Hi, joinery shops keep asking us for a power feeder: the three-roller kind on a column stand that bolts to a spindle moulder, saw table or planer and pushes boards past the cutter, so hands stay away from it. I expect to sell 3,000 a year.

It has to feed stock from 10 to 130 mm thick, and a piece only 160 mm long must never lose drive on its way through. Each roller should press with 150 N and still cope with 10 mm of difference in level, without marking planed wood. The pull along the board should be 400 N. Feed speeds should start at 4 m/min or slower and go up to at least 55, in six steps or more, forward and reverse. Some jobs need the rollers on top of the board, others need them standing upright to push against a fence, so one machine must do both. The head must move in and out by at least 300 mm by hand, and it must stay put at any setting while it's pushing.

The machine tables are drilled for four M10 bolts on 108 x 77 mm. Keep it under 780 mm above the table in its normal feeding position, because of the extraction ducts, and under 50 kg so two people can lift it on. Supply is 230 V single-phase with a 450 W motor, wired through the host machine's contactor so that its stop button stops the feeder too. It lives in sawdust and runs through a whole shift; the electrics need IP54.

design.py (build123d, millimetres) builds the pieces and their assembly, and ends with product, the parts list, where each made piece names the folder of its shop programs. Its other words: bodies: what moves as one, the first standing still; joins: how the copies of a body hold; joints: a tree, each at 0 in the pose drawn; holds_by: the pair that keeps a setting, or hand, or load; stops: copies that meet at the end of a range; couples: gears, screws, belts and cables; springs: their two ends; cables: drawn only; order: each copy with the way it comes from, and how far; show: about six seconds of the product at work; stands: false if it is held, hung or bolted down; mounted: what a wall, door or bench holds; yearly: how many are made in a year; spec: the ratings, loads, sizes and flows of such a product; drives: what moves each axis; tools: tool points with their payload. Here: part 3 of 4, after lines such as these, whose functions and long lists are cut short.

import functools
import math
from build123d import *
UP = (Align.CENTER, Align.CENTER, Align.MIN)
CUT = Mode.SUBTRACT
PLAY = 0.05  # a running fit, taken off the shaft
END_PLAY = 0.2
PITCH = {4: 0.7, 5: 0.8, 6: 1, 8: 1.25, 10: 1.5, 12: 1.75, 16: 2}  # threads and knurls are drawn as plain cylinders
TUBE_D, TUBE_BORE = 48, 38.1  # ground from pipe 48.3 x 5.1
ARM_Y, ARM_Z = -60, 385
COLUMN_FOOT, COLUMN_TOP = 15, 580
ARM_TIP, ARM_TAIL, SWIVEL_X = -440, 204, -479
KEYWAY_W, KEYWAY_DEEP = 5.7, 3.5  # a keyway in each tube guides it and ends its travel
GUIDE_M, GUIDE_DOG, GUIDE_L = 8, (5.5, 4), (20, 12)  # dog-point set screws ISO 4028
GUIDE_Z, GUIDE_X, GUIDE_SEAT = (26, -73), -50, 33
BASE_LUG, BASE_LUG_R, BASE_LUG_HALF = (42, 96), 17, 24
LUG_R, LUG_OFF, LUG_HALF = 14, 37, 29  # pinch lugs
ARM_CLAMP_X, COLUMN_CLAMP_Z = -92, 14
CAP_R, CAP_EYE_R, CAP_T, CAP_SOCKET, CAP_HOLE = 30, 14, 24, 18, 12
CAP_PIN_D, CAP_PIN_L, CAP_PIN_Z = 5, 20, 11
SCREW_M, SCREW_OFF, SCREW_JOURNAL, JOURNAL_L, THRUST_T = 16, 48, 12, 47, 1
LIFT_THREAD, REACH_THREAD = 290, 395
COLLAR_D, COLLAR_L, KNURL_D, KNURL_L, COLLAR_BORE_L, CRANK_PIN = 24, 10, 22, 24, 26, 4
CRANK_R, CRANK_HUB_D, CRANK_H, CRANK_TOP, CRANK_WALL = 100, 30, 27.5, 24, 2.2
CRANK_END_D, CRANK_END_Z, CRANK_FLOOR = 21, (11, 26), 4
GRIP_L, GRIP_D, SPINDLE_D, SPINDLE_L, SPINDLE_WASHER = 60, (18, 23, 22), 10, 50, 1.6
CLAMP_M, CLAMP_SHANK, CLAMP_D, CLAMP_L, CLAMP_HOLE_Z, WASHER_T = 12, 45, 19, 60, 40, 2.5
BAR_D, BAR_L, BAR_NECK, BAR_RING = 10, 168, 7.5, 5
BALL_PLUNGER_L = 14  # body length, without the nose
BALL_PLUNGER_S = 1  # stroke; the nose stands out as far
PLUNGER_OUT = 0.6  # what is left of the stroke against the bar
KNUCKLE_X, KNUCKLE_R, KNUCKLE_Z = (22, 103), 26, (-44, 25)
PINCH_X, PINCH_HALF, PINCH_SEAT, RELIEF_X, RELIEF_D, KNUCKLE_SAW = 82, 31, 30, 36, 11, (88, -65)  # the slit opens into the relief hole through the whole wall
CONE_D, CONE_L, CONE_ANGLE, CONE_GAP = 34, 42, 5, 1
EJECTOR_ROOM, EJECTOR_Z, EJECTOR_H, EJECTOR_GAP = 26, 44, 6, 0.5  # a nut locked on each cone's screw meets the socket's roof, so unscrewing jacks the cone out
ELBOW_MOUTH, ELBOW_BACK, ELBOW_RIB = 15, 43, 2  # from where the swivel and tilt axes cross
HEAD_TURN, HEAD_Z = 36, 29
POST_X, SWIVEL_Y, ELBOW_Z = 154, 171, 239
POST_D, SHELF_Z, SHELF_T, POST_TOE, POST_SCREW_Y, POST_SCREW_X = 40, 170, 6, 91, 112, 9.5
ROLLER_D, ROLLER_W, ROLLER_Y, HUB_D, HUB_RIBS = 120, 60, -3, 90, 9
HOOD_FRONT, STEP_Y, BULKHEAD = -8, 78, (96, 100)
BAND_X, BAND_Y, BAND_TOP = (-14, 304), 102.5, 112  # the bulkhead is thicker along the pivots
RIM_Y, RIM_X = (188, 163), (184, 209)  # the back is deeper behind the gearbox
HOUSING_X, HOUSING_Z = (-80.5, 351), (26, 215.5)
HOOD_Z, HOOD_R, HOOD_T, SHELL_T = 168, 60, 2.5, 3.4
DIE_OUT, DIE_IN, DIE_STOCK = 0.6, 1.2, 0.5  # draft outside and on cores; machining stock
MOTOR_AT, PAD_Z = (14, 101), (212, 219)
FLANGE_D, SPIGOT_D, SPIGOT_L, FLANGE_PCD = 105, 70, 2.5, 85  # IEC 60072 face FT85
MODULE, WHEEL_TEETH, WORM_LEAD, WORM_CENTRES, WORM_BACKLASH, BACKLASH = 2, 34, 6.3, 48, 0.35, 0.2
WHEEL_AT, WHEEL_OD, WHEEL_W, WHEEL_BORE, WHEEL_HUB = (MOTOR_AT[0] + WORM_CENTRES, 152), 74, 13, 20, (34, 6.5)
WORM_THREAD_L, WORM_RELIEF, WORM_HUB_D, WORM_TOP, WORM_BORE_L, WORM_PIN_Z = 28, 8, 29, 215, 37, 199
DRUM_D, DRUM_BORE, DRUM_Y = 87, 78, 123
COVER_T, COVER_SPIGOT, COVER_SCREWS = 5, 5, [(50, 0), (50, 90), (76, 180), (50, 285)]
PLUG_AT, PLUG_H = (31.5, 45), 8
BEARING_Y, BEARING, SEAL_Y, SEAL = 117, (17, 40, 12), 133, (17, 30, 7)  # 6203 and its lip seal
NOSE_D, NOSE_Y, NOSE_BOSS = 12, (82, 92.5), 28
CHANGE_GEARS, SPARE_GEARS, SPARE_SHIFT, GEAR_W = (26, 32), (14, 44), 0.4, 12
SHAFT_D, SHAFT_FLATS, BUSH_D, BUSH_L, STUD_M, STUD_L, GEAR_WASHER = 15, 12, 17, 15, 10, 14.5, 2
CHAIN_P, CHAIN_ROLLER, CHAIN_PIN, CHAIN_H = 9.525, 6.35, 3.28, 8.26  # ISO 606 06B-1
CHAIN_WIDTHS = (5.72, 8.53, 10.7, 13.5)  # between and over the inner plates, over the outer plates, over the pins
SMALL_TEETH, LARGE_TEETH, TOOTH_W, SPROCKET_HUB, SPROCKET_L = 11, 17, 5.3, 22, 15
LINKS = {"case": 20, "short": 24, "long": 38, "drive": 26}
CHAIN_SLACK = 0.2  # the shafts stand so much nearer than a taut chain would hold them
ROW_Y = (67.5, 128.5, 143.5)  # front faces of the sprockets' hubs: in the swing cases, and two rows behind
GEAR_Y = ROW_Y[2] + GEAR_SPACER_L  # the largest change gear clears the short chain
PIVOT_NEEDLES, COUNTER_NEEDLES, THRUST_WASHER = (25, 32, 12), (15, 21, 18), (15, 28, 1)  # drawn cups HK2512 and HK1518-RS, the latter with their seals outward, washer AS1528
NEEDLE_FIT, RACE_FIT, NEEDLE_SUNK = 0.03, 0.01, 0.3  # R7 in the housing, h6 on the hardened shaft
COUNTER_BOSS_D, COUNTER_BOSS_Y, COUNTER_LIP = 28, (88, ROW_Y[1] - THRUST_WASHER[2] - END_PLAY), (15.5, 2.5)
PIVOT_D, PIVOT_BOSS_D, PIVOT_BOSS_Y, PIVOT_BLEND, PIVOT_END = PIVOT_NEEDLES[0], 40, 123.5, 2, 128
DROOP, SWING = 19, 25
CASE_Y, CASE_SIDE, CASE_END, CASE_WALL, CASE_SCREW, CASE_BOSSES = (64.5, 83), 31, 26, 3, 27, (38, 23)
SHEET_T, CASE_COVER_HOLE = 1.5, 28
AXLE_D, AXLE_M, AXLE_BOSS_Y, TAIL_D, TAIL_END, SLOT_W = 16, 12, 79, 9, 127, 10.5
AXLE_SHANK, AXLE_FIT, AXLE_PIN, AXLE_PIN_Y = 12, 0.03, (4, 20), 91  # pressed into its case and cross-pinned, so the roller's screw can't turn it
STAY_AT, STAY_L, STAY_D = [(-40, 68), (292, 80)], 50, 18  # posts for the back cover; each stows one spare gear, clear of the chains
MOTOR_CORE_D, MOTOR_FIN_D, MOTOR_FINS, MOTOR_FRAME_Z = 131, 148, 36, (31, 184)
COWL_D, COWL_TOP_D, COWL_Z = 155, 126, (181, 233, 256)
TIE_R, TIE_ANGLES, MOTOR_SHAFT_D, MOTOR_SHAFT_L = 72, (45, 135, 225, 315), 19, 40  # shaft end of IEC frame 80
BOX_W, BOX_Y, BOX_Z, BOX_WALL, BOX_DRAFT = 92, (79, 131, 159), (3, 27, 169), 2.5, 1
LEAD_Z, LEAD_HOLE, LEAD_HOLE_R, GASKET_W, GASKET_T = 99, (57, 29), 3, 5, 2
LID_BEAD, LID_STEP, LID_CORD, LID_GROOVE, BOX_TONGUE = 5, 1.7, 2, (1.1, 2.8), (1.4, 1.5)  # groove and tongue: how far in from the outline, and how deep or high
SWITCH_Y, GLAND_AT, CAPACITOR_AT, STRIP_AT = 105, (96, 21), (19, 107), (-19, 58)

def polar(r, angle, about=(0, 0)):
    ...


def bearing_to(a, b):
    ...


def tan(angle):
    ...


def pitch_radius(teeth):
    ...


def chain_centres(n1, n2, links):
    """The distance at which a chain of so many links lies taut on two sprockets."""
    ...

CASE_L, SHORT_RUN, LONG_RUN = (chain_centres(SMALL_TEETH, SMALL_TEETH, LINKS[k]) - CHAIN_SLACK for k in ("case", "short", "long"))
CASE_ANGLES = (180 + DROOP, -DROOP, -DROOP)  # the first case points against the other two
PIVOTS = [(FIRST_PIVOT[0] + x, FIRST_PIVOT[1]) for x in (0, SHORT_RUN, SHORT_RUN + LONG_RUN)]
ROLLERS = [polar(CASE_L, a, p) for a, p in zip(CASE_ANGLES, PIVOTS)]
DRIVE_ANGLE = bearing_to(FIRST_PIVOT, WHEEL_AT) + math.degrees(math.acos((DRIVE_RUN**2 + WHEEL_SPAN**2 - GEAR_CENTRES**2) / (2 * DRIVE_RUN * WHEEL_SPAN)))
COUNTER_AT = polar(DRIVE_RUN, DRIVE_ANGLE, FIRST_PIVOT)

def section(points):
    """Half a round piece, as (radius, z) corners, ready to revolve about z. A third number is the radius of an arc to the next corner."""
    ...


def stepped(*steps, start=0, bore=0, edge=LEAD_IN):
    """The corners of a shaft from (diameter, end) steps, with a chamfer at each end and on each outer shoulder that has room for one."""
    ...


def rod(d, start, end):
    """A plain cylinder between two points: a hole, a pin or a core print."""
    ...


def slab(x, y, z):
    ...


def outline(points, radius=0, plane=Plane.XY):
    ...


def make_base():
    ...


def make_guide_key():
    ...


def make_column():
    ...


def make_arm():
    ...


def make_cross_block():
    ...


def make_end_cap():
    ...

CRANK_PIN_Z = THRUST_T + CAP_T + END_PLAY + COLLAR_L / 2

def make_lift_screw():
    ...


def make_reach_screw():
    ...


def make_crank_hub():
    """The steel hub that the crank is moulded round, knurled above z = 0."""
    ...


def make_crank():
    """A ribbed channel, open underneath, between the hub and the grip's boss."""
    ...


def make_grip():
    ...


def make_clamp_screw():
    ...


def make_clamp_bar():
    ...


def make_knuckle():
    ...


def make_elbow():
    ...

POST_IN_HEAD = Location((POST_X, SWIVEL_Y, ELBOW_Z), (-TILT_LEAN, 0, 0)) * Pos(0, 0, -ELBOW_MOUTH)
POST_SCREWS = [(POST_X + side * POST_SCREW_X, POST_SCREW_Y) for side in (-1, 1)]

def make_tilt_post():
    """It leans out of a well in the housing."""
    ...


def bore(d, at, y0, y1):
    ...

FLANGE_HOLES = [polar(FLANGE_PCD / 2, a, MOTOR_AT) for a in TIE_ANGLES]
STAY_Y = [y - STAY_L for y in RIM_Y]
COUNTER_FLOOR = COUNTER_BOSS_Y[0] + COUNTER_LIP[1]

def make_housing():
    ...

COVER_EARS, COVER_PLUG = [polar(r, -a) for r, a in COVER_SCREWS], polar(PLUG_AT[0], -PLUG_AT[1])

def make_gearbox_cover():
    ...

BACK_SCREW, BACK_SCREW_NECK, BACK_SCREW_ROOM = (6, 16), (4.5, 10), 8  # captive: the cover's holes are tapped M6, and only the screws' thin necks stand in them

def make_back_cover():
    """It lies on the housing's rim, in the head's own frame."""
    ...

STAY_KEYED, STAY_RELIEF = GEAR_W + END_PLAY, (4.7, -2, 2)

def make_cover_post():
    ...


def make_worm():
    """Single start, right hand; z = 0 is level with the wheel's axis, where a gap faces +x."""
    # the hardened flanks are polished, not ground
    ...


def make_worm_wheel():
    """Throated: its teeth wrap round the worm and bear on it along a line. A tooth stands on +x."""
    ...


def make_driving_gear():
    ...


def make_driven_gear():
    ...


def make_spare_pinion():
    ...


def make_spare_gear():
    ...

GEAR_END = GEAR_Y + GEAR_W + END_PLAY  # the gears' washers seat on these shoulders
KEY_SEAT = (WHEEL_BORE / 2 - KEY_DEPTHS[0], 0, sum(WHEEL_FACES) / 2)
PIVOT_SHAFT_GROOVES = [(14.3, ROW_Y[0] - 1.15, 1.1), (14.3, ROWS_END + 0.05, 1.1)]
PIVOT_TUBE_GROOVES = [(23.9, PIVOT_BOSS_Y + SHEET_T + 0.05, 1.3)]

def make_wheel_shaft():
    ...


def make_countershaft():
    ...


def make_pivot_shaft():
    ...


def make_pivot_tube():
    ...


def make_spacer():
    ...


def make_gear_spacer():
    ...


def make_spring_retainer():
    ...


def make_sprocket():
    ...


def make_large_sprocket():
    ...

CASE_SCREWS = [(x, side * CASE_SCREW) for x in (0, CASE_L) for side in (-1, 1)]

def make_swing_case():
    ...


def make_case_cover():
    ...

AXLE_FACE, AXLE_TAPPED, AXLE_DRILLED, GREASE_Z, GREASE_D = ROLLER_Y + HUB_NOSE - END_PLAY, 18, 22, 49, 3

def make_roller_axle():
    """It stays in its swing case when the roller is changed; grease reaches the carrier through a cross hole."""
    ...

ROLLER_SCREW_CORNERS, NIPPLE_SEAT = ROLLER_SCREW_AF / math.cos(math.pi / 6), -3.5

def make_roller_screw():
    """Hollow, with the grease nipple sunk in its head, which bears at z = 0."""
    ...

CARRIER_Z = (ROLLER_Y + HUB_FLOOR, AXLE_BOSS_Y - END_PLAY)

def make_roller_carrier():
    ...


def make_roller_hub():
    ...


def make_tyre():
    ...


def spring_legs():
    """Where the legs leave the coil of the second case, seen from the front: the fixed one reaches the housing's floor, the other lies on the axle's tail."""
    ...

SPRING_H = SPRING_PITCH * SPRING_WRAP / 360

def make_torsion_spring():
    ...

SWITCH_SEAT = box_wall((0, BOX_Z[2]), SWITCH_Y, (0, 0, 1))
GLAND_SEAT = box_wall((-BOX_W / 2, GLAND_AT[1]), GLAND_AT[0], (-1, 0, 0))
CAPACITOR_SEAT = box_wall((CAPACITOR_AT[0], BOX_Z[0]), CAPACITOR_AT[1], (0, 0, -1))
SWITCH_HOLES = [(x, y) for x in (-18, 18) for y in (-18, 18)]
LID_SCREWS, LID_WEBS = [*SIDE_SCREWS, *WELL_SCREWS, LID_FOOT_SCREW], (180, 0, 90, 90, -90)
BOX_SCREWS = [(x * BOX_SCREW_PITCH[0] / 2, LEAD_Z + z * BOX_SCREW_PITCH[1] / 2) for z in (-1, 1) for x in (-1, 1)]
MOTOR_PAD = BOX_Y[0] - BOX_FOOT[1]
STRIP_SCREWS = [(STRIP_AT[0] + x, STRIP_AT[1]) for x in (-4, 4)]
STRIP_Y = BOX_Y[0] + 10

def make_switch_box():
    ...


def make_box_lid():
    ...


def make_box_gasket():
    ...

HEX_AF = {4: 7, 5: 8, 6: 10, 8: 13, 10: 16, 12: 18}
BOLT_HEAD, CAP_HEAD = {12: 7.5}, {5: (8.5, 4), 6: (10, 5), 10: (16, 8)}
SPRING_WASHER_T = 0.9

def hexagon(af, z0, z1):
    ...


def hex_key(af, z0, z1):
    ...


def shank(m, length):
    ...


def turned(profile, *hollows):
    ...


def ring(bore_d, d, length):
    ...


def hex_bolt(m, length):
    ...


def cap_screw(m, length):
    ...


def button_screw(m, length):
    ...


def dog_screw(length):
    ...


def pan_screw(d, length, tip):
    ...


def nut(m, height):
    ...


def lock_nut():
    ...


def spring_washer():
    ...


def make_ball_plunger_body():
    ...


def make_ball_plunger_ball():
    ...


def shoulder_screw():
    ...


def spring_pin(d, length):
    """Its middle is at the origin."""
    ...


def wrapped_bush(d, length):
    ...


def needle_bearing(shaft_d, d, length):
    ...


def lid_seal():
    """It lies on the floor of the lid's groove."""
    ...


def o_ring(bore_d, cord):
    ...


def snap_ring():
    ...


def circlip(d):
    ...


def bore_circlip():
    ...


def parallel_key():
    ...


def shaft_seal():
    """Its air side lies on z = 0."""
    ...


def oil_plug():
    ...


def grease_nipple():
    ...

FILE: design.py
def captive_screw():
    """Its thread is shorter than the room in the post's mouth, so it comes free of the post before it meets the cover."""
    (m, length), (neck, bare), (head, key) = BACK_SCREW, BACK_SCREW_NECK, CAP_HEAD[BACK_SCREW[0]]
    return turned([*shank(m, length)[:3], (m / 2, -bare), (neck / 2, -bare), (neck / 2, 0), (head / 2, 0), (head / 2, 0.9 * m), (head / 2 - 0.09 * m, m), (0, m)], hex_key(key, 0.45 * m, m))


def chain_lie(n1, n2, links):
    """Centre distance, the runs' lean in degrees, and a run's length in pitches."""
    centres = chain_centres(n1, n2, links)
    lean = math.asin((pitch_radius(n1) - pitch_radius(n2)) / centres)
    return centres - CHAIN_SLACK, math.degrees(lean), centres * math.cos(lean) / CHAIN_P


def chain(n1, n2, links, gap_at):
    """A closed loop round sprockets at the origin and on +x; the first has a tooth gap at the angle gap_at."""
    centres, lean, run = chain_lie(n1, n2, links)
    step = CHAIN_P - CHAIN_SLACK / run  # the runs are drawn straight, without their sag
    r1, r2, wrap, pins = pitch_radius(n1), pitch_radius(n2), n2 * (0.5 - lean / 180), []
    for s in (k + (90 - lean - gap_at) * n1 / 360 % 1 for k in range(links)):
        if s < run:
            pins.append(polar(s * step, -lean, polar(r1, 90 - lean)))
        elif s < run + wrap:
            pins.append(polar(r2, 90 - lean - (s - run) * 360 / n2, (centres, 0)))
        elif s < 2 * run + wrap:
            pins.append(polar((s - run - wrap) * step, 180 + lean, polar(r2, lean - 90, (centres, 0))))
        else:
            pins.append(polar(r1, lean - 90 - (s - 2 * run - wrap) * 360 / n1))
    places = [Location((Vector(p) + Vector(q)) / 2, (0, 0, bearing_to(p, q))) for p, q in zip(pins, pins[1:] + pins[:1])]
    between, inner, outer, over = (w / 2 for w in CHAIN_WIDTHS)
    with BuildPart() as loop:
        for first, low, high in ((0, between, inner), (1, inner + 0.05, outer)):
            with BuildSketch(Plane.XY.offset(low), Plane.XY.offset(-high)):
                with Locations(*places[first::2]):
                    SlotCenterToCenter(CHAIN_P, CHAIN_H)
            extrude(amount=high - low)
        with Locations(*pins):
            Cylinder(CHAIN_ROLLER / 2, 2 * between)
            Cylinder(CHAIN_PIN / 2, 2 * over)
    return loop.part


# The motor is wound and its shaft drilled to order; its core and windings are drawn as plain rings
MOTOR_BEARINGS, MOTOR_STACK, MOTOR_BORE, AIR_GAP = ((20, 47, 14, 4), (15, 35, 11, 184)), (70, 140), (120, 70), 0.3
COWL_SCREWS, COWL_SCREW_Z, COWL_T = (85, 205, 325), 188, 0.8
BOARD_X, BOARD, STUD_PITCH, STUD_COLLAR, STUD_H = 5, (42, 26, 6), 14, 2, 7  # six M4 studs
EARTH_AT, STUD_SEAT = (-22, MOTOR_PAD + 5.4, LEAD_Z + 5), MOTOR_PAD + BOARD[2] + STUD_COLLAR
MOTOR_STUDS = [(BOARD_X + column * STUD_PITCH, LEAD_Z + row * STUD_PITCH / 2, row) for column in (-1, 0, 1) for row in (-1, 1)]
PLATE, PLATE_Z, PLATE_RIVETS = (40, 60), 106, (26, 52)


def motor_frame():
    (z0, z1), core, tip, pad = MOTOR_FRAME_Z, MOTOR_CORE_D / 2, MOTOR_FIN_D / 2, MOTOR_PAD
    (_, front, fw, fz), (_, back, bw, bz) = MOTOR_BEARINGS
    spigot, room = (SPIGOT_D - PLAY) / 2, MOTOR_BORE[0] / 2
    with BuildPart() as frame:
        revolve(section([(10.5, -SPIGOT_L), (spigot, -SPIGOT_L), (spigot, 0), (FLANGE_D / 2, 0), (FLANGE_D / 2, 8), (49, 8), (49, 10), (core + 0.5, 20), (core + 0.5, z0 - 1), (core - 0.5, z0 - 0.5), (core, z0), (core, z1), (core - 2, z1 + 8), (24, z1 + 14),
                         (8, z1 + 14), (8, bz + bw), (back / 2, bz + bw), (back / 2, bz), (23, bz), (25, z1 + 9), (room, z1 + 4), (room, 23), (46, 14), (29, 14), (28, fz + fw), (front / 2, fz + fw), (front / 2, fz), (10.5, fz)]))
        with BuildSketch(Plane.XY.offset(z0)):
            with PolarLocations(core - 0.5, MOTOR_FINS):
                Polygon((0, -1.4), (tip - core + 0.5, -0.7), (tip - core + 0.5, 0.7), (0, 1.4), align=None)
        extrude(amount=z1 - z0)
        for z, high in ((20, z0 - 20), (z1, 6)):
            with BuildSketch(Plane.XY.offset(z)):
                with PolarLocations(TIE_R - 5.5, 4, TIE_ANGLES[0]):
                    SlotCenterToCenter(10, 9.5)
            extrude(amount=high)
        add([Rot(Z=a) * slab((core - 1, COWL_D / 2 - COWL_T - 0.2), (-4.5, 4.5), (COWL_SCREW_Z - 5, COWL_SCREW_Z + 5)) for a in COWL_SCREWS])
        add([Rot(Z=a) * slab((core - 1, tip + 1.5), (-3, 3), (90, 128)) for a in (260, 270)])
        add([slab((-34, 34), (core - 11, pad), (LEAD_Z - 31, LEAD_Z + 31)) - rod(2 * core - 1, (0, 0, 0), (0, 0, z1)), rod(9, (EARTH_AT[0], pad, EARTH_AT[2]), EARTH_AT)])
        add([rod(5.2, (*polar(TIE_R, a), 15), (*polar(TIE_R, a), z1 + 8)) for a in TIE_ANGLES] + [Rot(Z=a) * rod(4, (core + 3, 0, COWL_SCREW_Z), (COWL_D, 0, COWL_SCREW_Z)) for a in COWL_SCREWS], mode=CUT)
        add([rod(6, (*p, 0), (*p, 12)) for p in (polar(FLANGE_PCD / 2, a) for a in TIE_ANGLES)], mode=CUT)
        add([bore(4, p, pad - 10, EARTH_AT[1]) for p in (*BOX_SCREWS, EARTH_AT[::2])], mode=CUT)
    return frame.part


def motor_stator():
    (z0, z1), (d, bore_d) = MOTOR_STACK, MOTOR_BORE
    return turned([(bore_d / 2, z0), (d / 2, z0), (d / 2, z1), (bore_d / 2, z1)])


def motor_winding():
    with BuildPart() as winding:
        with BuildSketch(Plane.XZ):
            with Locations((46, MOTOR_STACK[0] - 14), (46, MOTOR_STACK[1] + 14)):
                RectangleRounded(18, 28, 7)
        revolve()
    return winding.part


def motor_bearings():
    return Part() + [Pos(Z=z) * ring(d, outer, width) for d, outer, width, z in MOTOR_BEARINGS]


def motor_rotor():
    (z0, z1), (front, _, fw, fz), (back, _, _, bz), pin_z = MOTOR_STACK, *MOTOR_BEARINGS, WORM_PIN_Z - PAD_Z[1]
    d = MOTOR_BORE[1] - 2 * AIR_GAP
    steps = (MOTOR_SHAFT_D - 0.02, 0), (front - PLAY, fz + fw), (25, z0 - 9), (d - 4, z0), (d, z1), (d - 4, z1 + 9), (20, bz), (back - PLAY, 228)
    return turned(stepped(*steps, start=-MOTOR_SHAFT_L), rod(5, (0, -10, pin_z), (0, 10, pin_z)))


def motor_fan():
    hub = (MOTOR_BEARINGS[1][0] - PLAY) / 2
    with BuildPart() as fan:
        revolve(section([(hub, 204), (64, 202), (64, 204), (13, 212), (13, 228), (hub, 228)]))
        with BuildPart(mode=Mode.PRIVATE) as blade:
            extrude(outline([(24, 209), (63, 203), (63, 222), (50, 230), (24, 230)], plane=Plane.XZ), amount=0.8, both=True)
        with PolarLocations(0, 9):
            add(blade.part)
    return fan.part


GRILLE_R, GRILLE_BLANK, GRILLE_PITCH, GRILLE_HOLE = 53, 17, 10, 7.5


def motor_cowl():
    (z0, z1, z2), r, top = COWL_Z, COWL_D / 2, COWL_TOP_D / 2
    with BuildPart() as cowl:
        for inset, mode in ((0, Mode.ADD), (COWL_T, CUT)):
            with BuildSketch(Plane.XZ) as half:
                Polygon((0, z0), (r - inset, z0), (r - inset, z1 - inset / 3), (top - inset / 2, z2 - inset), (0, z2 - inset), align=None)
                fillet([half.vertices().sort_by_distance((x, z, 0))[0] for x, z in ((r, z1), (top, z2))], 7 - inset)
            revolve(mode=mode)
        with BuildSketch(Plane.XY.offset(z2)):
            with Locations(*[p for p in GridLocations(GRILLE_PITCH, GRILLE_PITCH, 12, 12).local_locations if GRILLE_BLANK < p.position.length < GRILLE_R]):
                Rectangle(GRILLE_HOLE, GRILLE_HOLE)
            Circle(GRILLE_R + 1, mode=Mode.INTERSECT)
        extrude(amount=-COWL_T, mode=CUT)
        add([Rot(Z=a) * rod(4.4, (r - 3, 0, COWL_SCREW_Z), (r + 3, 0, COWL_SCREW_Z)) for a in COWL_SCREWS], mode=CUT)
    return cowl.part


def motor_screws():
    """The tie rods with their nuts, and the cowl's screws."""
    top = MOTOR_FRAME_Z[1] + 6
    tie = turned([*((r, z + top) for r, z in shank(5, top - 13)), (4, top), (4, top + 3.5), (0, top + 3.5)]) + hexagon(HEX_AF[5], 16, 20)
    return Part() + [Rot(Z=a) * Pos(X=TIE_R) * Rot(Z=30) * tie for a in TIE_ANGLES] + [Rot(Z=a) * Location((COWL_D / 2, 0, COWL_SCREW_Z), (0, 90, 0)) * pan_screw(4, 8, 3.1) for a in COWL_SCREWS]


def motor_plate():
    """The rating plate is riveted over the fins."""
    r = MOTOR_FIN_D / 2 + 0.8
    with BuildPart() as plate:
        with BuildSketch(Plane.YZ.offset(-MOTOR_FIN_D / 2 + 10)):
            with Locations((0, PLATE_Z)):
                RectangleRounded(*PLATE, 2)
        extrude(amount=-12)
        add(ring(MOTOR_FIN_D + 0.02, 2 * r, MOTOR_FRAME_Z[1]), mode=Mode.INTERSECT)
        for y, z in ((p.position.X, p.position.Y) for p in GridLocations(*PLATE_RIVETS, 2, 2)):
            add(Rot(Z=180 + math.degrees(y / r)) * Location((r - 0.2, 0, PLATE_Z + z), (0, 90, 0)) * turned([(0, 0), (2, 0, -2.2), (0, 1.4)]))
    return plate.part


def motor_terminal_board():
    wide, high, thick = BOARD
    return Part() + slab((BOARD_X - wide / 2, BOARD_X + wide / 2), (MOTOR_PAD, MOTOR_PAD + thick), (LEAD_Z - high / 2, LEAD_Z + high / 2))


def motor_terminal():
    """The lug seats on its collar, at z = 0."""
    return turned(stepped((8, 0), (4, STUD_H), start=-STUD_COLLAR, edge=0.3))


SWITCH_PLATE, SWITCH_BODY, SWITCH_BASE, SWITCH_STAGE, SWITCH_STEPS, SWITCH_KNOB = (48, 5), 43, 18, 9.6, (-90, -45, 0, 45, 90), (29, 34, 20)
SWITCH_GASKET = (1, 0.8)  # free and squeezed
SWITCH_POLES = [(x * (SWITCH_BODY / 2 - 1.5), y * SWITCH_BODY / 4, -BOX_WALL - SWITCH_BASE - (k + 0.5) * SWITCH_STAGE) for x in (-1, 1) for k in range(3) for y in (-1, 1)]


def switch_plate():
    wide, thick = SWITCH_PLATE
    with BuildPart() as plate:
        with BuildSketch():
            RectangleRounded(wide, wide, 3)
            Circle(4, mode=CUT)
        extrude(amount=thick)
        add(rod(SWITCH_KNOB[0] + 1, (0, 0, thick - 1.5), (0, 0, thick)), mode=CUT)
        add([Rot(Z=a) * slab((-0.5, 0.5), (16, 19), (thick - 0.4, thick)) for a in SWITCH_STEPS], mode=CUT)
        with Locations(*[(*p, thick) for p in SWITCH_HOLES]):
            CounterBoreHole(2.1, 4.1, thick / 2)
    return plate.part


def switch_gasket():
    with BuildPart() as gasket:
        with BuildSketch(Plane.XY.offset(-SWITCH_GASKET[0])):
            RectangleRounded(SWITCH_PLATE[0], SWITCH_PLATE[0], 3)
            Circle(5, mode=CUT)
            with Locations(*SWITCH_HOLES):
                Circle(2, mode=CUT)
        extrude(amount=SWITCH_GASKET[0])
    return gasket.part


def switch_body():
    with BuildPart() as body:
        with BuildSketch(Plane.XY.offset(-BOX_WALL)):
            RectangleRounded(SWITCH_BODY, SWITCH_BODY, 4)
        extrude(amount=-SWITCH_BASE)
        with BuildSketch(Plane.XY.offset(-BOX_WALL - SWITCH_BASE)):
            RectangleRounded(SWITCH_BODY, SWITCH_BODY - 3, 2)
        extrude(amount=-3 * SWITCH_STAGE - 2)
        with Locations(*SWITCH_POLES):
            Box(6, 8.6, 7, mode=CUT)
        add([rod(6, (0, 0, 0), (0, 0, -8)), *[rod(4, (*p, 0), (*p, -14)) for p in SWITCH_HOLES]], mode=CUT)
    return body.part


def switch_knob():
    (disc, grip, high), face = SWITCH_KNOB, SWITCH_PLATE[1]
    with BuildPart() as knob:
        revolve(section(stepped((5.8, face - 1.3), (disc, face + 3.3), start=-7)))
        with BuildSketch(Plane.XY.offset(face + 3)):
            SlotOverall(grip, 8, rotation=90)
        extrude(amount=high - 3, taper=3)
        fillet(knob.edges().group_by(Axis.Z)[-1], 1)
    return knob.part


def switch_terminals():
    return Part() + [rod(6, (x, y, z), (x - math.copysign(3, x), y, z)) for x, y, z in SWITCH_POLES]


CAPACITOR_D, CAPACITOR_H, CAPACITOR_POLES = 40, 70, (-8, 8)


def capacitor():
    r = CAPACITOR_D / 2
    return turned([*shank(8, 10), (r - 1, 0), (r, 1), (r, CAPACITOR_H), (r - 2, CAPACITOR_H), (r - 2, CAPACITOR_H - 2), (0, CAPACITOR_H - 2)])


def capacitor_tags():
    return Part() + [slab((x - 3.15, x + 3.15), (-0.4, 0.4), (CAPACITOR_H - 2, CAPACITOR_H + 9)) for x in CAPACITOR_POLES]


STRIP_POLES, STRIP_WIRE_Z, STRIP_TOP, STRIP_SCREW_Y = (-8, 0, 8), 3.4, 6.4, (-4.2, 4.2)


def terminal_strip():
    with BuildPart() as strip:
        Box(21, 5.1, 2.5, align=UP)
        for x in STRIP_POLES:
            add([slab((x - 3.5, x + 3.5), (-8.25, 8.25), (0, STRIP_TOP)), *[rod(6.1, (x, y, 0), (x, y, 13)) for y in STRIP_SCREW_Y]])
            add([rod(4.4, (x, -9, STRIP_WIRE_Z), (x, 9, STRIP_WIRE_Z)), *[rod(4.5, (x, y, STRIP_WIRE_Z), (x, y, 13)) for y in STRIP_SCREW_Y]], mode=CUT)
        add([rod(2.7, (x - STRIP_AT[0], 0, 0), (x - STRIP_AT[0], 0, 13)) for x, _ in STRIP_SCREWS], mode=CUT)
    return strip.part


def strip_terminals():
    with BuildPart() as terminals:
        for x in STRIP_POLES:
            add([rod(4.4, (x, -6.25, STRIP_WIRE_Z), (x, 6.25, STRIP_WIRE_Z)), *[rod(3.6, (x, y, STRIP_WIRE_Z + 1), (x, y, 11.5)) for y in STRIP_SCREW_Y]])
            add([rod(2.8, (x, -9, STRIP_WIRE_Z), (x, 9, STRIP_WIRE_Z)), slab((x - 0.4, x + 0.4), (-9, 9), (10.6, 12))], mode=CUT)
    return terminals.part


GLAND_H, CORD_D, CORE_D, LUG_REACH, LUG_T, ANGLED_LUG = 23, 8, 2.4, 12, 0.8, (8, 7)


def gland():
    body = turned([*shank(16, 8), (9.5, 0), (9.5, 1), (8, 1), (8, 15), (9.1, 15), (9.1, 16.5, -8), (6.2, GLAND_H), (0, GLAND_H)])
    return body + [hexagon(19, 1, 5.5), hexagon(19, 6.5, 15)] - rod(CORD_D, (0, 0, -8), (0, 0, GLAND_H))


def gland_nut():
    return hexagon(22, 0, 5) - rod(16, (0, 0, 0), (0, 0, 5))

def earth_lug():
    """The wire leaves along +x."""
    return ring(4.3, 8.5, LUG_T) + [slab((3, 8), (-1.7, 1.7), (0, LUG_T)), rod(4, (7, 0, 2), (LUG_REACH, 0, 2))] - rod(CORE_D, (7, 0, 2), (LUG_REACH, 0, 2))


def motor_lug():
    """Its barrel stands upright, on +x."""
    reach, high = ANGLED_LUG
    return ring(4.3, 8.5, LUG_T) + [slab((3, reach), (-1.7, 1.7), (0, LUG_T)), rod(4, (reach, 0, 0), (reach, 0, high))] - rod(CORE_D, (reach, 0, 2), (reach, 0, high))


# Where the pieces sit
def frame(at, z_dir, x_dir=None):
    return Location(Plane(at, x_dir=x_dir, z_dir=z_dir))


X, Y, Z = (1, 0, 0), (0, 1, 0), (0, 0, 1)
BLOCK, KNUCKLE = Pos(Z=ARM_Z), Pos(SWIVEL_X, ARM_Y, ARM_Z)
ELBOW = KNUCKLE * Pos(Z=KNUCKLE_Z[0]) * Rot(Z=HEAD_TURN)
HEAD = Pos(SWIVEL_X, ARM_Y, HEAD_Z) * Rot(Z=HEAD_TURN) * Pos(-POST_X, -SWIVEL_Y)
POST, MOTOR = HEAD * POST_IN_HEAD, HEAD * Pos(*MOTOR_AT, PAD_Z[1])
CAPS = [Pos(Z=COLUMN_TOP - CAP_SOCKET), frame((ARM_TAIL - CAP_SOCKET, ARM_Y, ARM_Z), X, Z)]
LEAD_SCREWS = [cap * Pos(-SCREW_OFF, 0, -THRUST_T) for cap in CAPS]
CRANKS = [screw * Pos(Z=CRANK_PIN_Z + COLLAR_L / 2) for screw in LEAD_SCREWS]
SPINDLES = [crank * Pos(CRANK_R, 0, CRANK_END_Z[1]) for crank in CRANKS]
CLAMPS = [frame((BASE_LUG[0], BASE_LUG_HALF, BASE_LUG[1]), Y, Z), BLOCK * frame((LUG_HALF, LUG_OFF, COLUMN_CLAMP_Z), X, Z), BLOCK * Pos(ARM_CLAMP_X, ARM_Y + LUG_OFF, LUG_HALF), KNUCKLE * Pos(Z=KNUCKLE_Z[1] + WASHER_T)]
BARS = [clamp * frame((-tail, 0, CLAMP_HOLE_Z), X) for clamp, tail in zip(CLAMPS, (76, 91, 134, 81))]
PLUNGERS = [clamp * frame((0, 0, CLAMP_HOLE_Z + BAR_D / 2 + PLUNGER_OUT), (0, 0, -1), X) for clamp in CLAMPS]
PINCH, TILT_FACE = KNUCKLE * Pos(PINCH_X, -LUG_OFF, PINCH_HALF), POST * Pos(Z=ELBOW_MOUTH + ELBOW_BACK)
EJECTORS = [KNUCKLE * Pos(Z=KNUCKLE_Z[0] + EJECTOR_Z), POST * Pos(Z=EJECTOR_Z)]
GUIDE_TIP, ROLLER_SCREW_Y = TUBE_D / 2 - KEYWAY_DEEP + 0.2, AXLE_FACE - WASHER_T
SWITCH, CAPACITOR, GLAND = MOTOR * SWITCH_SEAT, MOTOR * CAPACITOR_SEAT * frame((0, 0, -BOX_WALL), (0, 0, -1), X), MOTOR * GLAND_SEAT
SWITCH_FACE, LUGS = SWITCH * Pos(Z=SWITCH_GASKET[1]), [MOTOR * frame((x, STUD_SEAT, z), Y, (0, 0, row)) for x, z, row in MOTOR_STUDS]
BOX_SEATS = [MOTOR * frame((x, BOX_Y[0] + BOX_WALL, z), Y) for x, z in BOX_SCREWS]
STRIP, EARTH = MOTOR * frame((STRIP_AT[0], STRIP_Y, STRIP_AT[1]), Y, X), MOTOR * frame(EARTH_AT, Y, (0, 0, -1))


def along(at, y=0, angle=0, way=1):
    """A place on an axis that runs through the head from front to back; the angle is seen from the front."""
    x, z = polar(1, angle)
    return HEAD * frame((at[0], y, at[1]), (0, way, 0), (x, 0, z))


# The teeth stand in mesh: each pivot shaft has a tooth gap upward, and the other wheels follow from that.
GAP_UP, CHAIN_Y = 90, [y + SPROCKET_L / 2 for y in ROW_Y]
_, DRIVE_LEAN, DRIVE_PITCHES = chain_lie(LARGE_TEETH, SMALL_TEETH, LINKS["drive"])
COUNTER_TURN = DRIVE_ANGLE + 90 - DRIVE_LEAN - ((90 - DRIVE_LEAN - GAP_UP + DRIVE_ANGLE) * LARGE_TEETH / 360 - DRIVE_PITCHES) * 360 / SMALL_TEETH
GEAR_LINE = bearing_to(WHEEL_AT, COUNTER_AT)
WHEEL_TURN = GEAR_LINE - (180 - (GEAR_LINE + 180 - COUNTER_TURN) * CHANGE_GEARS[1]) / CHANGE_GEARS[0]
WORM_TURN = (WHEEL_TURN - 180) * WHEEL_TEETH % 360
ROTOR, WORM = MOTOR * Rot(Z=WORM_TURN), HEAD * Pos(*MOTOR_AT, WHEEL_AT[1]) * Rot(Z=WORM_TURN)
GEARBOX, GEAR_STUDS = along(WHEEL_AT, DRUM_Y), [along(p, GEAR_END) for p in (WHEEL_AT, COUNTER_AT)]
CASES = [along(p, 0, a) for p, a in zip(PIVOTS, CASE_ANGLES)]
SPRING_Y = (BAND_Y + PIVOT_BOSS_Y - SPRING_H) / 2
SPRINGS = [along(PIVOTS[0], SPRING_Y, 180 - spring_legs()[0]), *[along(p, SPRING_Y + SPRING_H, spring_legs()[0], -1) for p in PIVOTS[1:]]]
PAD_UNDER = [PAD_Z[0] - (y + 5 - 71) * tan(DIE_OUT) if y < MOTOR_AT[1] else HOUSING_Z[1] - SHELL_T - (RIM_Y[0] + 6 - y) * tan(DIE_IN) for _, y in FLANGE_HOLES]

if __name__ == "__main__":
    end_cap, crank_hub, crank, grip, clamp_screw, clamp_bar = make_end_cap(), make_crank_hub(), make_crank(), make_grip(), make_clamp_screw(), make_clamp_bar()
    pivot_shaft, pivot_tube, sprocket_11, retainer, swing_case, case_cover = make_pivot_shaft(), make_pivot_tube(), make_sprocket(), make_spring_retainer(), make_swing_case(), make_case_cover()
    axle, roller_screw, carrier, roller_hub, tyre, spring, cover_post = make_roller_axle(), make_roller_screw(), make_roller_carrier(), make_roller_hub(), make_tyre(), make_torsion_spring(), make_cover_post()
    bar_ring, cap_pin, crank_pin, spindle, spindle_nut = snap_ring(), spring_pin(CAP_PIN_D, CAP_PIN_L), spring_pin(CRANK_PIN, COLLAR_D), shoulder_screw(), nut(8, 6.8)
    guide_screw, guide_nut, gear_nut, plunger, plunger_ball = dog_screw(GUIDE_L[0]), nut(GUIDE_M, 4), lock_nut(), make_ball_plunger_body(), make_ball_plunger_ball()
    washer_4, washer_8, washer_12, gear_washer, lock_washer = ring(4.3, 9, 0.8), ring(8.4, 16, SPINDLE_WASHER), ring(13, 24, WASHER_T), ring(10.5, 20, GEAR_WASHER), spring_washer()
    post_screw, motor_bolt, gearbox_screw, case_screw, back_screw = cap_screw(10, 20), cap_screw(6, 16), cap_screw(5, 16), button_screw(4, 8), captive_screw()
    bush, roller_bush, shaft_clip, tube_clip, shim, nipple = wrapped_bush(SHAFT_D, BUSH_L), wrapped_bush(AXLE_D, 20), circlip(SHAFT_D), circlip(PIVOT_D), ring(SCREW_JOURNAL + 0.06, 18, THRUST_T), grease_nipple()
    switch_screw, box_screw, lid_screw, strip_screw = button_screw(4, 12), pan_screw(4, 12, 3.1), pan_screw(3.5, 16, 0.7), pan_screw(2.2, 13, 0.4)
    pivot_bearing, counter_bearing, axle_pin = needle_bearing(*PIVOT_NEEDLES), needle_bearing(*COUNTER_NEEDLES), spring_pin(*AXLE_PIN)
    ejector_nut, terminal_nut, stud, lug = nut(CLAMP_M, EJECTOR_H), nut(4, 3.2), motor_terminal(), motor_lug()
    case_chain = chain(SMALL_TEETH, SMALL_TEETH, LINKS["case"], GAP_UP + DROOP)
    assembly = Compound(children=[
        Pos() * make_base(),  # Base-1
        Pos(Z=COLUMN_FOOT) * make_column(),  # Column-1
        BLOCK * make_cross_block(),  # Cross block-1
        frame((ARM_TIP, ARM_Y, ARM_Z), X, (0, 0, -1)) * make_arm(),  # Arm-1
        *[place * end_cap for place in CAPS],  # End cap
        *[place * frame((CAP_R - 0.6 - CAP_PIN_L / 2, 0, CAP_PIN_Z), X) * cap_pin for place in CAPS],  # Cap pin
        LEAD_SCREWS[0] * make_lift_screw(),  # Lift screw-1
        LEAD_SCREWS[1] * make_reach_screw(),  # Reach screw-1
        *[place * shim for place in LEAD_SCREWS],  # Thrust shim
        *[place * crank_hub for place in CRANKS],  # Crank hub
        *[place * crank for place in CRANKS],  # Crank
        *[place * frame((0, 0, -COLLAR_L / 2), Y) * crank_pin for place in CRANKS],  # Crank pin
        *[place * washer_8 for place in SPINDLES],  # Washer M8
        *[place * Pos(Z=SPINDLE_WASHER + END_PLAY) * grip for place in SPINDLES],  # Grip
        *[place * Pos(Z=SPINDLE_WASHER) * spindle for place in SPINDLES],  # Grip spindle
        *[place * Pos(Z=-CRANK_FLOOR - 6.8) * spindle_nut for place in SPINDLES],  # Spindle nut, thread lock
        *[place * clamp_screw for place in CLAMPS],  # Clamp screw
        *[place * clamp_bar for place in BARS],  # Clamp bar
        *[place * plunger for place in PLUNGERS],  # Bar plunger
        *[place * Pos(Z=PLUNGER_OUT - BALL_PLUNGER_S) * plunger_ball for place in PLUNGERS],  # Plunger ball
        *[place * Pos(Z=z) * bar_ring for place in BARS for z in (BAR_RING, BAR_L - BAR_RING)],  # Bar ring
        *[BLOCK * frame((GUIDE_TIP + GUIDE_L[0], 0, z), X) * guide_screw for z in GUIDE_Z],  # Column guide screw
        *[BLOCK * frame((GUIDE_SEAT, 0, z), X) * guide_nut for z in GUIDE_Z],  # Guide nut
        BLOCK * frame((GUIDE_X, ARM_Y, -GUIDE_TIP - GUIDE_L[1]), (0, 0, -1)) * dog_screw(GUIDE_L[1]),  # Arm guide screw, thread lock-1
        BLOCK * frame((GUIDE_X, ARM_Y, KEYWAY_DEEP - TUBE_D / 2 - PLAY), (0, 0, -1), X) * make_guide_key(),  # Guide key-1
        KNUCKLE * make_knuckle(),  # Knuckle-1
        PINCH * Pos(Z=WASHER_T) * hex_bolt(CLAMP_M, 50),  # Pinch bolt-1
        ELBOW * make_elbow(),  # Elbow-1
        *[place * washer_12 for place in (KNUCKLE * Pos(Z=KNUCKLE_Z[1]), TILT_FACE, PINCH)],  # Washer M12
        TILT_FACE * Pos(Z=WASHER_T) * hex_bolt(CLAMP_M, 35),  # Tilt bolt-1
        *[place * ejector_nut for place in EJECTORS],  # Ejector nut, thread lock
        POST * make_tilt_post(),  # Tilt post-1
        *[HEAD * frame((*p, SHELF_Z - SHELF_T), (0, 0, -1)) * post_screw for p in POST_SCREWS],  # Post screw, thread lock
        HEAD * make_housing(),  # Housing-1
        MOTOR * motor_frame(),  # Motor frame-1
        MOTOR * motor_stator(),  # Motor stator-1
        MOTOR * motor_winding(),  # Motor winding-1
        MOTOR * motor_bearings(),  # Motor bearings-1
        ROTOR * motor_rotor(),  # Motor rotor-1
        ROTOR * motor_fan(),  # Motor fan-1
        MOTOR * motor_cowl(),  # Motor cowl-1
        MOTOR * motor_screws(),  # Motor screws-1
        MOTOR * motor_plate(),  # Motor plate-1
        MOTOR * motor_terminal_board(),  # Motor terminal board-1
        *[place * stud for place in LUGS],  # Motor terminals
        *[place * lug for place in LUGS],  # Motor lug
        *[place * Pos(Z=LUG_T) * lock_washer for place in LUGS],  # Terminal spring washer
        *[place * Pos(Z=LUG_T + SPRING_WASHER_T) * terminal_nut for place in LUGS],  # Terminal nut
        MOTOR * Pos(Z=-0.75) * o_ring(SPIGOT_D, 2),  # Motor O-ring-1
        *[HEAD * frame((*p, z), (0, 0, -1)) * motor_bolt for p, z in zip(FLANGE_HOLES, PAD_UNDER)],  # Motor bolt, thread lock
        WORM * make_worm(),  # Worm-1
        WORM * frame((0, 0, WORM_PIN_Z - WHEEL_AT[1]), Y) * spring_pin(5, 28),  # Worm pin-1
        along(WHEEL_AT, MOTOR_AT[1], WHEEL_TURN) * make_worm_wheel(),  # Worm wheel-1
        along(WHEEL_AT, 0, WHEEL_TURN) * make_wheel_shaft(),  # Wheel shaft-1
        along(WHEEL_AT, 0, WHEEL_TURN) * frame(KEY_SEAT, X, Z) * parallel_key(),  # Wheel key-1
        along(WHEEL_AT, NOSE_Y[1] - 10) * wrapped_bush(NOSE_D, 10),  # Nose bush-1
        GEARBOX * make_gearbox_cover(),  # Gearbox cover-1
        GEARBOX * Pos(Z=-0.75) * o_ring(DRUM_BORE, 2),  # Gearbox O-ring-1
        *[GEARBOX * Pos(*p, COVER_T) * gearbox_screw for p in COVER_EARS],  # Gearbox screw, thread lock
        along(WHEEL_AT, BEARING_Y) * ring(BEARING[0], 24.4, BEARING[2]),  # Bearing inner ring-1
        along(WHEEL_AT, BEARING_Y) * ring(24.5, *BEARING[1:]),  # Bearing outer ring-1
        along(WHEEL_AT, BEARING_Y - 1.8) * bore_circlip(),  # Bearing circlip-1
        along(WHEEL_AT, BEARING_Y + BEARING[2] + 0.05) * circlip(BEARING[0]),  # Wheel shaft circlip-1
        along(WHEEL_AT, SEAL_Y + SEAL[2], way=-1) * shaft_seal(),  # Shaft seal-1
        GEARBOX * Pos(*COVER_PLUG, PLUG_H) * ring(10.2, 14, 1),  # Plug ring-1
        GEARBOX * Pos(*COVER_PLUG, PLUG_H + 1) * oil_plug(),  # Oil plug-1
        along(WHEEL_AT, GEAR_Y, WHEEL_TURN) * make_driving_gear(),  # Driving gear-1
        along(COUNTER_AT, GEAR_Y, COUNTER_TURN) * make_driven_gear(),  # Driven gear-1
        *[place * gear_washer for place in GEAR_STUDS],  # Gear washer
        *[place * Pos(Z=GEAR_WASHER) * gear_nut for place in GEAR_STUDS],  # Gear nut
        along(COUNTER_AT, 0, COUNTER_TURN) * make_countershaft(),  # Countershaft-1
        *[along(COUNTER_AT, y) * counter_bearing for y in (COUNTER_FLOOR + NEEDLE_SUNK, COUNTER_BOSS_Y[1] - NEEDLE_SUNK - COUNTER_NEEDLES[2])],  # Countershaft needle bearing
        along(COUNTER_AT, COUNTER_BOSS_Y[1]) * ring(THRUST_WASHER[0] + 0.06, *THRUST_WASHER[1:]),  # Thrust washer-1
        *[along(p, y) * pivot_bearing for p in PIVOTS for y in (BULKHEAD[0] + NEEDLE_SUNK, PIVOT_BOSS_Y - NEEDLE_SUNK - PIVOT_NEEDLES[2])],  # Pivot needle bearing
        *[along(p, y) * bush for p in PIVOTS for y in (CASE_Y[1], PIVOT_END - BUSH_L)],  # Shaft bush
        *[along(p, 0, GAP_UP) * pivot_shaft for p in PIVOTS],  # Pivot shaft
        *[along(p) * pivot_tube for p in PIVOTS],  # Pivot tube
        *[along(p, PIVOT_BOSS_Y) * retainer for p in PIVOTS],  # Spring retainer
        *[along(p, PIVOT_TUBE_GROOVES[0][1] + 0.05) * tube_clip for p in PIVOTS],  # Tube circlip
        *[along(p, y + 0.05) * shaft_clip for p in PIVOTS for _, y, _ in PIVOT_SHAFT_GROOVES],  # Shaft circlip
        *[along(p, ROW_Y[0], GAP_UP) * sprocket_11 for p in PIVOTS],  # Case sprocket
        along(COUNTER_AT, ROW_Y[1], COUNTER_TURN) * sprocket_11,  # Sprocket-1
        along(PIVOTS[0], ROW_Y[2], GAP_UP) * sprocket_11,  # Sprocket-2
        along(PIVOTS[1], ROW_Y[2], -GAP_UP) * sprocket_11,  # Sprocket-3
        along(PIVOTS[1], ROW_Y[1], GAP_UP) * sprocket_11,  # Sprocket-4
        along(PIVOTS[2], ROW_Y[1], -GAP_UP) * sprocket_11,  # Sprocket-5
        along(PIVOTS[0], ROW_Y[1], GAP_UP) * make_large_sprocket(),  # Large sprocket-1
        along(PIVOTS[2], ROW_Y[2]) * make_spacer(),  # Spacer-1
        along(COUNTER_AT, ROW_Y[2]) * make_gear_spacer(),  # Gear spacer-1
        along(PIVOTS[0], CHAIN_Y[1], DRIVE_ANGLE, -1) * chain(LARGE_TEETH, SMALL_TEETH, LINKS["drive"], GAP_UP - DRIVE_ANGLE),  # Drive chain-1
        along(PIVOTS[0], CHAIN_Y[2], way=-1) * chain(SMALL_TEETH, SMALL_TEETH, LINKS["short"], GAP_UP),  # Short chain-1
        along(PIVOTS[1], CHAIN_Y[1], way=-1) * chain(SMALL_TEETH, SMALL_TEETH, LINKS["long"], GAP_UP),  # Long chain-1
        *[along(p, CHAIN_Y[0], a, way) * case_chain for p, a, way in zip(PIVOTS, CASE_ANGLES, (1, -1, -1))],  # Case chain
        *[place * swing_case for place in CASES],  # Swing case
        *[place * Pos(Z=CASE_Y[0] - SHEET_T) * case_cover for place in CASES],  # Case cover
        *[place * frame((*p, CASE_Y[0] - SHEET_T), (0, 0, -1)) * case_screw for place in CASES for p in CASE_SCREWS],  # Case screw, thread lock
        *[place * spring for place in SPRINGS],  # Torsion spring
        *[place * Pos(CASE_L) * axle for place in CASES],  # Roller axle
        *[place * frame((CASE_L, 0, AXLE_PIN_Y), Y) * axle_pin for place in CASES],  # Axle pin
        *[along(p, ROLLER_SCREW_Y) * washer_12 for p in ROLLERS],  # Roller washer
        *[along(p, ROLLER_SCREW_Y) * roller_screw for p in ROLLERS],  # Roller screw
        *[along(p, ROLLER_SCREW_Y + NIPPLE_SEAT, way=-1) * nipple for p in ROLLERS],  # Grease nipple
        *[along(p, 0, -GAP_UP) * carrier for p in ROLLERS],  # Roller carrier
        *[along(p, y) * roller_bush for p in ROLLERS for y in (CARRIER_Z[0] + 4, CARRIER_Z[1] - 20)],  # Roller bush
        *[along(p, ROLLER_Y, -GAP_UP) * roller_hub for p in ROLLERS],  # Roller hub
        *[along(p, ROLLER_Y) * tyre for p in ROLLERS],  # Tyre
        *[along(p, y) * cover_post for p, y in zip(STAY_AT, STAY_Y)],  # Cover post
        along(STAY_AT[0], RIM_Y[0] - STAY_KEYED) * make_spare_pinion(),  # Spare pinion-1
        along(STAY_AT[1], RIM_Y[1] - STAY_KEYED) * make_spare_gear(),  # Spare gear-1
        HEAD * make_back_cover(),  # Back cover-1
        *[along(p, y + SHEET_T) * back_screw for p, y in zip(STAY_AT, RIM_Y)],  # Back cover screw
        MOTOR * frame((0, MOTOR_PAD, LEAD_Z), Y, X) * make_box_gasket(),  # Box gasket-1
        MOTOR * make_switch_box(),  # Switch box-1
        *[place * washer_4 for place in BOX_SEATS],  # Washer M4
        *[place * Pos(Z=0.8) * lock_washer for place in BOX_SEATS],  # Spring washer
        *[place * Pos(Z=0.8 + SPRING_WASHER_T) * box_screw for place in BOX_SEATS],  # Box screw
        MOTOR * make_box_lid(),  # Box lid-1
        MOTOR * lid_seal(),  # Lid seal-1
        *[MOTOR * frame((x, BOX_Y[1] + LID_BEAD, z), Y) * lid_screw for x, z in LID_SCREWS],  # Lid screw
        SWITCH_FACE * switch_gasket(),  # Switch gasket-1
        SWITCH_FACE * switch_plate(),  # Switch plate-1
        SWITCH * switch_body(),  # Switch body-1
        SWITCH_FACE * switch_knob(),  # Switch knob-1
        SWITCH * switch_terminals(),  # Switch terminals-1
        *[SWITCH_FACE * Pos(*p, SWITCH_PLATE[1] / 2) * switch_screw for p in SWITCH_HOLES],  # Switch screw
        CAPACITOR * capacitor(),  # Capacitor-1
        CAPACITOR * capacitor_tags(),  # Capacitor tags-1
        MOTOR * CAPACITOR_SEAT * nut(8, 6.8),  # Capacitor nut-1
        STRIP * terminal_strip(),  # Terminal strip-1
        STRIP * strip_terminals(),  # Strip terminals-1
        *[MOTOR * frame((x, STRIP_Y + STRIP_TOP, z), Y) * strip_screw for x, z in STRIP_SCREWS],  # Strip screw
        GLAND * gland(),  # Cable gland-1
        GLAND * Pos(Z=-BOX_WALL - 5) * gland_nut(),  # Gland nut-1
        EARTH * earth_lug(),  # Earth lug-1
        EARTH * Pos(Z=LUG_T) * lock_washer,  # Earth spring washer-1
        EARTH * Pos(Z=LUG_T + SPRING_WASHER_T) * box_screw,  # Earth screw-1
    ])


def spot(place, x=0, y=0, z=0):
    return [round(v, 3) for v in (place * Pos(x, y, z)).position]


def aim(place, x=0, y=0, z=1):
    return [round(v, 6) for v in Vector((place * Pos(x, y, z)).position - place.position).normalized()]


def copies(*names, n=(1,)):
    return [f"{name}-{k}" for name in names for k in n]


def made(folder, material, finish, *threads):
    return {"folder": folder, "material": material, "finish": finish, **({"threads": list(threads)} if threads else {})}


def bought(name, material, finish, grams, *threads, **more):
    return {"bought": name, "material": material, "finish": finish, "grams": grams, **({"threads": list(threads)} if threads else {}), **more}


def thread(male, m, start, end, pitch=None):
    return {"male": male, "d": m, "pitch": pitch or PITCH[m], "from": list(start), "to": list(end)}


def hinge(name, on, moves, place, span=None, **more):
    return {"name": name, "type": "hinge", "on": on, "moves": moves, "at": spot(place), "axis": aim(place), **({"range": list(span)} if span else {}), **more}


def put(names, place=None, travel=0, way=(0, 0, 1), **more):
    return {"put": [names] if isinstance(names, str) else names, **({"from": aim(place, *way), "travel": travel} if place is not None else {}), **more}


def led(names, *moves):
    """Pieces that go in by several moves, given from their place outward."""
    return {"put": names, "path": [[round(length * v, 3) for v in aim(place, *way)] for place, way, length in moves]}


def wire(colour, *stops, d=CORE_D):
    """A lead in the switch box, through points and directions of the motor's frame."""
    return {"d": d, "finish": f"{colour} plastic", "through": [["head", spot(MOTOR, *at), aim(MOTOR, *way)] for at, way in stops]}


def switch_pole(side, row, stage):
    """The end of a lead on a terminal of the switch: left or right, near the box's floor or its lid, and which stage from the top."""
    x, y, z = SWITCH_POLES[(side < 0) * 6 + 2 * stage + (row < 0)]
    return tuple((SWITCH_SEAT * Pos(x, y, z)).position), (-side, 0, 0)


IRON, DIE_CAST, FREE_CUTTING, C45, ALLOY, SINTERED = "ductile iron", "aluminium A380", "free-cutting steel 11SMnPb30", "steel C45", "alloy steel 42CrMo4", "sintered steel"
CASE_STEEL, BRONZE = "case-hardening steel 16MnCr5", "phosphor bronze"
PALE, BLACK, DARK = "#b9bdbd paint", "#24282a paint", "#3b4550 paint"
MOTOR_NAME = "single-phase induction motor, frame 80, small oil-tight flange FT85, shaft 19 x 40 cross-drilled, 0.3/0.45 kW, 1400/2800 rpm, 230 V 3.5 A, with thermal cut-out"
SWITCH_NAME = "rotary cam switch 16 A, 5 positions 2-1-0-1-2, reversing and pole-changing, plate 48 x 48, with gasket and shaft seal, IP65"
CAPACITOR_NAME, STRIP_NAME = "run capacitor 16 uF 450 V with two tags and M8 stud", "3-pole screw terminal strip 450 V 24 A"
GLAND_NAME, PLUNGER_NAME = "black nylon cable gland M16 x 1.5, IP68", "ball plunger M6 x 14, slot, steel, 7 to 14 N"
MOTOR_PIECES = copies("Motor frame", "Motor stator", "Motor winding", "Motor bearings", "Motor cowl", "Motor screws", "Motor plate", "Motor terminal board") + copies("Motor terminals", n=range(1, 7))
MOTOR_RPM = 2800
MOTOR_SPEED = MOTOR_RPM * 360 / 60
ROLLER_FORCE, FEED_FORCE = 150, 400  # newtons: each roller on the stock, and their pull along it
# The fastest pair, 44 driving 14, is for light stock: the motor's rating gives 325 N at 32 m/min and 240 N at 63
FRONT, BACK, BELOW = (0, -1, 0), (0, 1, 0), (0, 0, -1)
WORLD, THREE, PAIR, FOUR, FIVE, SIX = Pos(), (1, 2, 3), (1, 2), (1, 2, 3, 4), range(1, 6), range(1, 7)


def pair_of(k):
    return 2 * k - 1, 2 * k


def four_of(k):
    return range(4 * k - 3, 4 * k + 1)


def clamp_copies(k):
    return copies("Clamp screw", "Clamp bar", "Bar plunger", "Plunger ball", n=[k]) + copies("Bar ring", n=pair_of(k))


def clamp_steps(k):
    return [put(f"Clamp screw-{k}", CLAMPS[k - 1], CLAMP_SHANK + 5), put(f"Clamp bar-{k}", BARS[k - 1], BAR_L, BELOW if k == 3 else Z),
            put(copies("Bar ring", n=pair_of(k)), in_place="opened"), put(copies("Bar plunger", "Plunger ball", n=[k]), CLAMPS[k - 1], BALL_PLUNGER_L + 5)]


def crank_steps(k, screw):
    cap, crank = CAPS[k - 1], CRANKS[k - 1]
    handle = [put(f"Crank hub-{k}"), put(f"Crank-{k}", crank, 30), put(f"Spindle nut, thread lock-{k}", crank, 15, BELOW), put(f"Washer M8-{k}", crank, 10), put(f"Grip-{k}", crank, 10), put(f"Grip spindle-{k}", crank, 70)]
    return [put(screw, cap, REACH_THREAD), put(f"Thrust shim-{k}", cap, JOURNAL_L + 5), put(f"End cap-{k}", cap, JOURNAL_L + 5), put(f"Cap pin-{k}", cap, 25, X),
            {"group": f"crank {k}", "steps": handle}, put(f"@crank {k}", crank, 30), put(f"Crank pin-{k}", crank, 30, Y)]


def roller_steps(k):
    (front_bush, back_bush), (front_clip, _), (outer_bush, inner_bush) = (copies(name, n=pair_of(k)) for name in ("Shaft bush", "Shaft circlip", "Roller bush"))
    carrier = [put(f"Roller carrier-{k}"), put(outer_bush, HEAD, 30, FRONT), put(inner_bush, HEAD, 25, BACK)]
    case = [put(f"Swing case-{k}"), put(f"Roller axle-{k}", HEAD, 55, FRONT), put(f"Axle pin-{k}", CASES[k - 1], 25, Y),
            put(f"Pivot tube-{k}", HEAD, 70, FRONT), put(front_bush, HEAD, 40, FRONT), put(back_bush, HEAD, 20, BACK), put(f"Pivot shaft-{k}", HEAD, 70, BACK),
            put(f"Case sprocket-{k}", HEAD, 25, FRONT), put(front_clip, HEAD, 6, FRONT), put(f"@carrier {k}", HEAD, 75, FRONT), put(f"Case chain-{k}", in_place="opened"),
            put(f"Case cover-{k}", HEAD, 60, FRONT), put(copies("Case screw, thread lock", n=four_of(k)), HEAD, 12, FRONT),
            put(f"@roller {k}", HEAD, 50, FRONT), put(f"Roller washer-{k}", HEAD, 20, FRONT), put(f"Roller screw-{k}", HEAD, 35, FRONT), put(f"Grease nipple-{k}", HEAD, 20, FRONT)]
    return [{"group": f"carrier {k}", "steps": carrier}, {"group": f"roller {k}", "steps": [put(f"Roller hub-{k}"), put(f"Tyre-{k}", HEAD, 65, FRONT)]}, {"group": f"case {k}", "steps": case}]


MOTOR_LEADS = [(109, 1, 1), (98, -1, 1), (121, 1, 0), (109, 1, 1), (121, 1, 0), (98, -1, 1)]  # how far back each runs, and its row and stage on the switch
REAR_CHAINS = {"Drive chain": ("Large sprocket-1", "Sprocket-1"), "Long chain": ("Sprocket-4", "Sprocket-5"), "Short chain": ("Sprocket-2", "Sprocket-3")}  # each slides on with its sprockets
MOTOR_STEPS = [
    put([*MOTOR_PIECES, "Motor rotor-1", "Motor fan-1"]), put("Worm-1", MOTOR, 40, BELOW), put("Worm pin-1", WORM, 32, Y), put("Motor O-ring-1", MOTOR, 90, BELOW),
    put("Box gasket-1", MOTOR, 20, BACK), put("Switch box-1", MOTOR, 20, BACK), *[put(copies(name, n=FOUR), MOTOR, 70, BACK) for name in ("Washer M4", "Spring washer", "Box screw")],
    *[put(name, MOTOR, 60, BACK) for name in copies("Earth lug", "Earth spring washer", "Earth screw")],
    put(copies("Terminal strip", "Strip terminals"), MOTOR, 50, BACK), put(copies("Strip screw", n=PAIR), MOTOR, 50, BACK), put("Cable gland-1", GLAND, 12),
    led(["Gland nut-1"], (GLAND, BELOW, 8), (MOTOR, BACK, 60)), led(copies("Capacitor", "Capacitor tags"), (CAPACITOR, Z, 10.5), (MOTOR, BACK, 60)),
    put("Capacitor nut-1", CAPACITOR, 12, BELOW), *[put(copies(name, n=SIX), MOTOR, 60, BACK) for name in ("Motor lug", "Terminal spring washer", "Terminal nut")],
    put(copies("Switch body", "Switch terminals"), SWITCH, 60, FRONT),
    put("Switch gasket-1", SWITCH, 10), put("Switch plate-1", SWITCH, 10), put(copies("Switch screw", n=FOUR), SWITCH, 15), put("Switch knob-1", SWITCH, 15),
    put("@lid", MOTOR, 10, BACK), put(copies("Lid screw", n=FIVE), MOTOR, 45, BACK)]

# The throated wheel goes in first and the worm is screwed into it; the order turns the whole motor with the worm
HEAD_STEPS = [
    put("Housing-1"), put("Nose bush-1", HEAD, 110, BACK), put("Countershaft needle bearing-1", HEAD, 100, BACK), put("Countershaft needle bearing-2", HEAD, 80, BACK),
    put(copies("Pivot needle bearing", n=(1, 3, 5)), HEAD, 125, FRONT), put(copies("Pivot needle bearing", n=(2, 4, 6)), HEAD, 80, BACK), put("@wheel", HEAD, 110, BACK),
    {**led(["@motor"], (HEAD, Z, 6 * WORM_LEAD), (HEAD, Z, 55)), "lead": WORM_LEAD, "at": spot(WORM)},
    led(copies("Motor bolt, thread lock", n=PAIR), (HEAD, BELOW, 17), (HEAD, BACK, 70)), led(copies("Motor bolt, thread lock", n=(3, 4)), (HEAD, BELOW, 17), (HEAD, FRONT, 90)),
    put("Tilt post-1", HEAD, 50), led(copies("Post screw, thread lock", n=PAIR), (HEAD, BELOW, 25), (HEAD, BACK, 90)),
    put("@gearbox cover", HEAD, 80, BACK), put(copies("Gearbox screw, thread lock", n=FOUR), HEAD, 80, BACK),
    put(copies("Wheel shaft circlip"), HEAD, 60, BACK), put("Shaft seal-1", HEAD, 60, BACK), put("Plug ring-1", HEAD, 60, BACK), put("Oil plug-1", HEAD, 70, BACK),
    put("Countershaft-1", HEAD, 200, FRONT), put("Thrust washer-1", HEAD, 65, BACK),
    *[put(f"@case {k}", HEAD, 180, FRONT) for k in THREE], put(copies("Torsion spring", n=THREE), HEAD, 95, BACK), *[put(copies(name, n=THREE), HEAD, 70, BACK) for name in ("Spring retainer", "Tube circlip")],
    *[put(f"@{name}", HEAD, 65, BACK) for name in REAR_CHAINS], put(copies("Spacer", "Gear spacer"), HEAD, 50, BACK), put(copies("Shaft circlip", n=(2, 4, 6)), HEAD, 35, BACK),
    put("Driving gear-1", HEAD, 35, BACK), put("Driven gear-1", HEAD, 35, BACK), put(copies("Gear washer", n=PAIR), HEAD, 25, BACK), put(copies("Gear nut", n=PAIR), HEAD, 25, BACK),
    put(copies("Cover post", n=PAIR), HEAD, 65, BACK), put(copies("Spare pinion", "Spare gear"), HEAD, 15, BACK), put("Back cover-1", HEAD, 10, BACK), put(copies("Back cover screw", n=PAIR), HEAD, 20, BACK),
    put("@elbow", POST, CONE_L + 5), put("@knuckle", WORLD, CONE_L + 5)]
ELBOW_STEPS = [put("Elbow-1"), put("Washer M12-2", POST, 10), put("Tilt bolt-1", POST, 40), put("Ejector nut, thread lock-2", POST, EJECTOR_Z + 10, BELOW)]
KNUCKLE_STEPS = [put("Knuckle-1"), put("Washer M12-1", WORLD, 10), *clamp_steps(4), put("Ejector nut, thread lock-1", WORLD, EJECTOR_Z + 10, BELOW)]

product = {
    "name": "Three-roller woodworking power feeder on a column stand",
    "yearly": 3000,
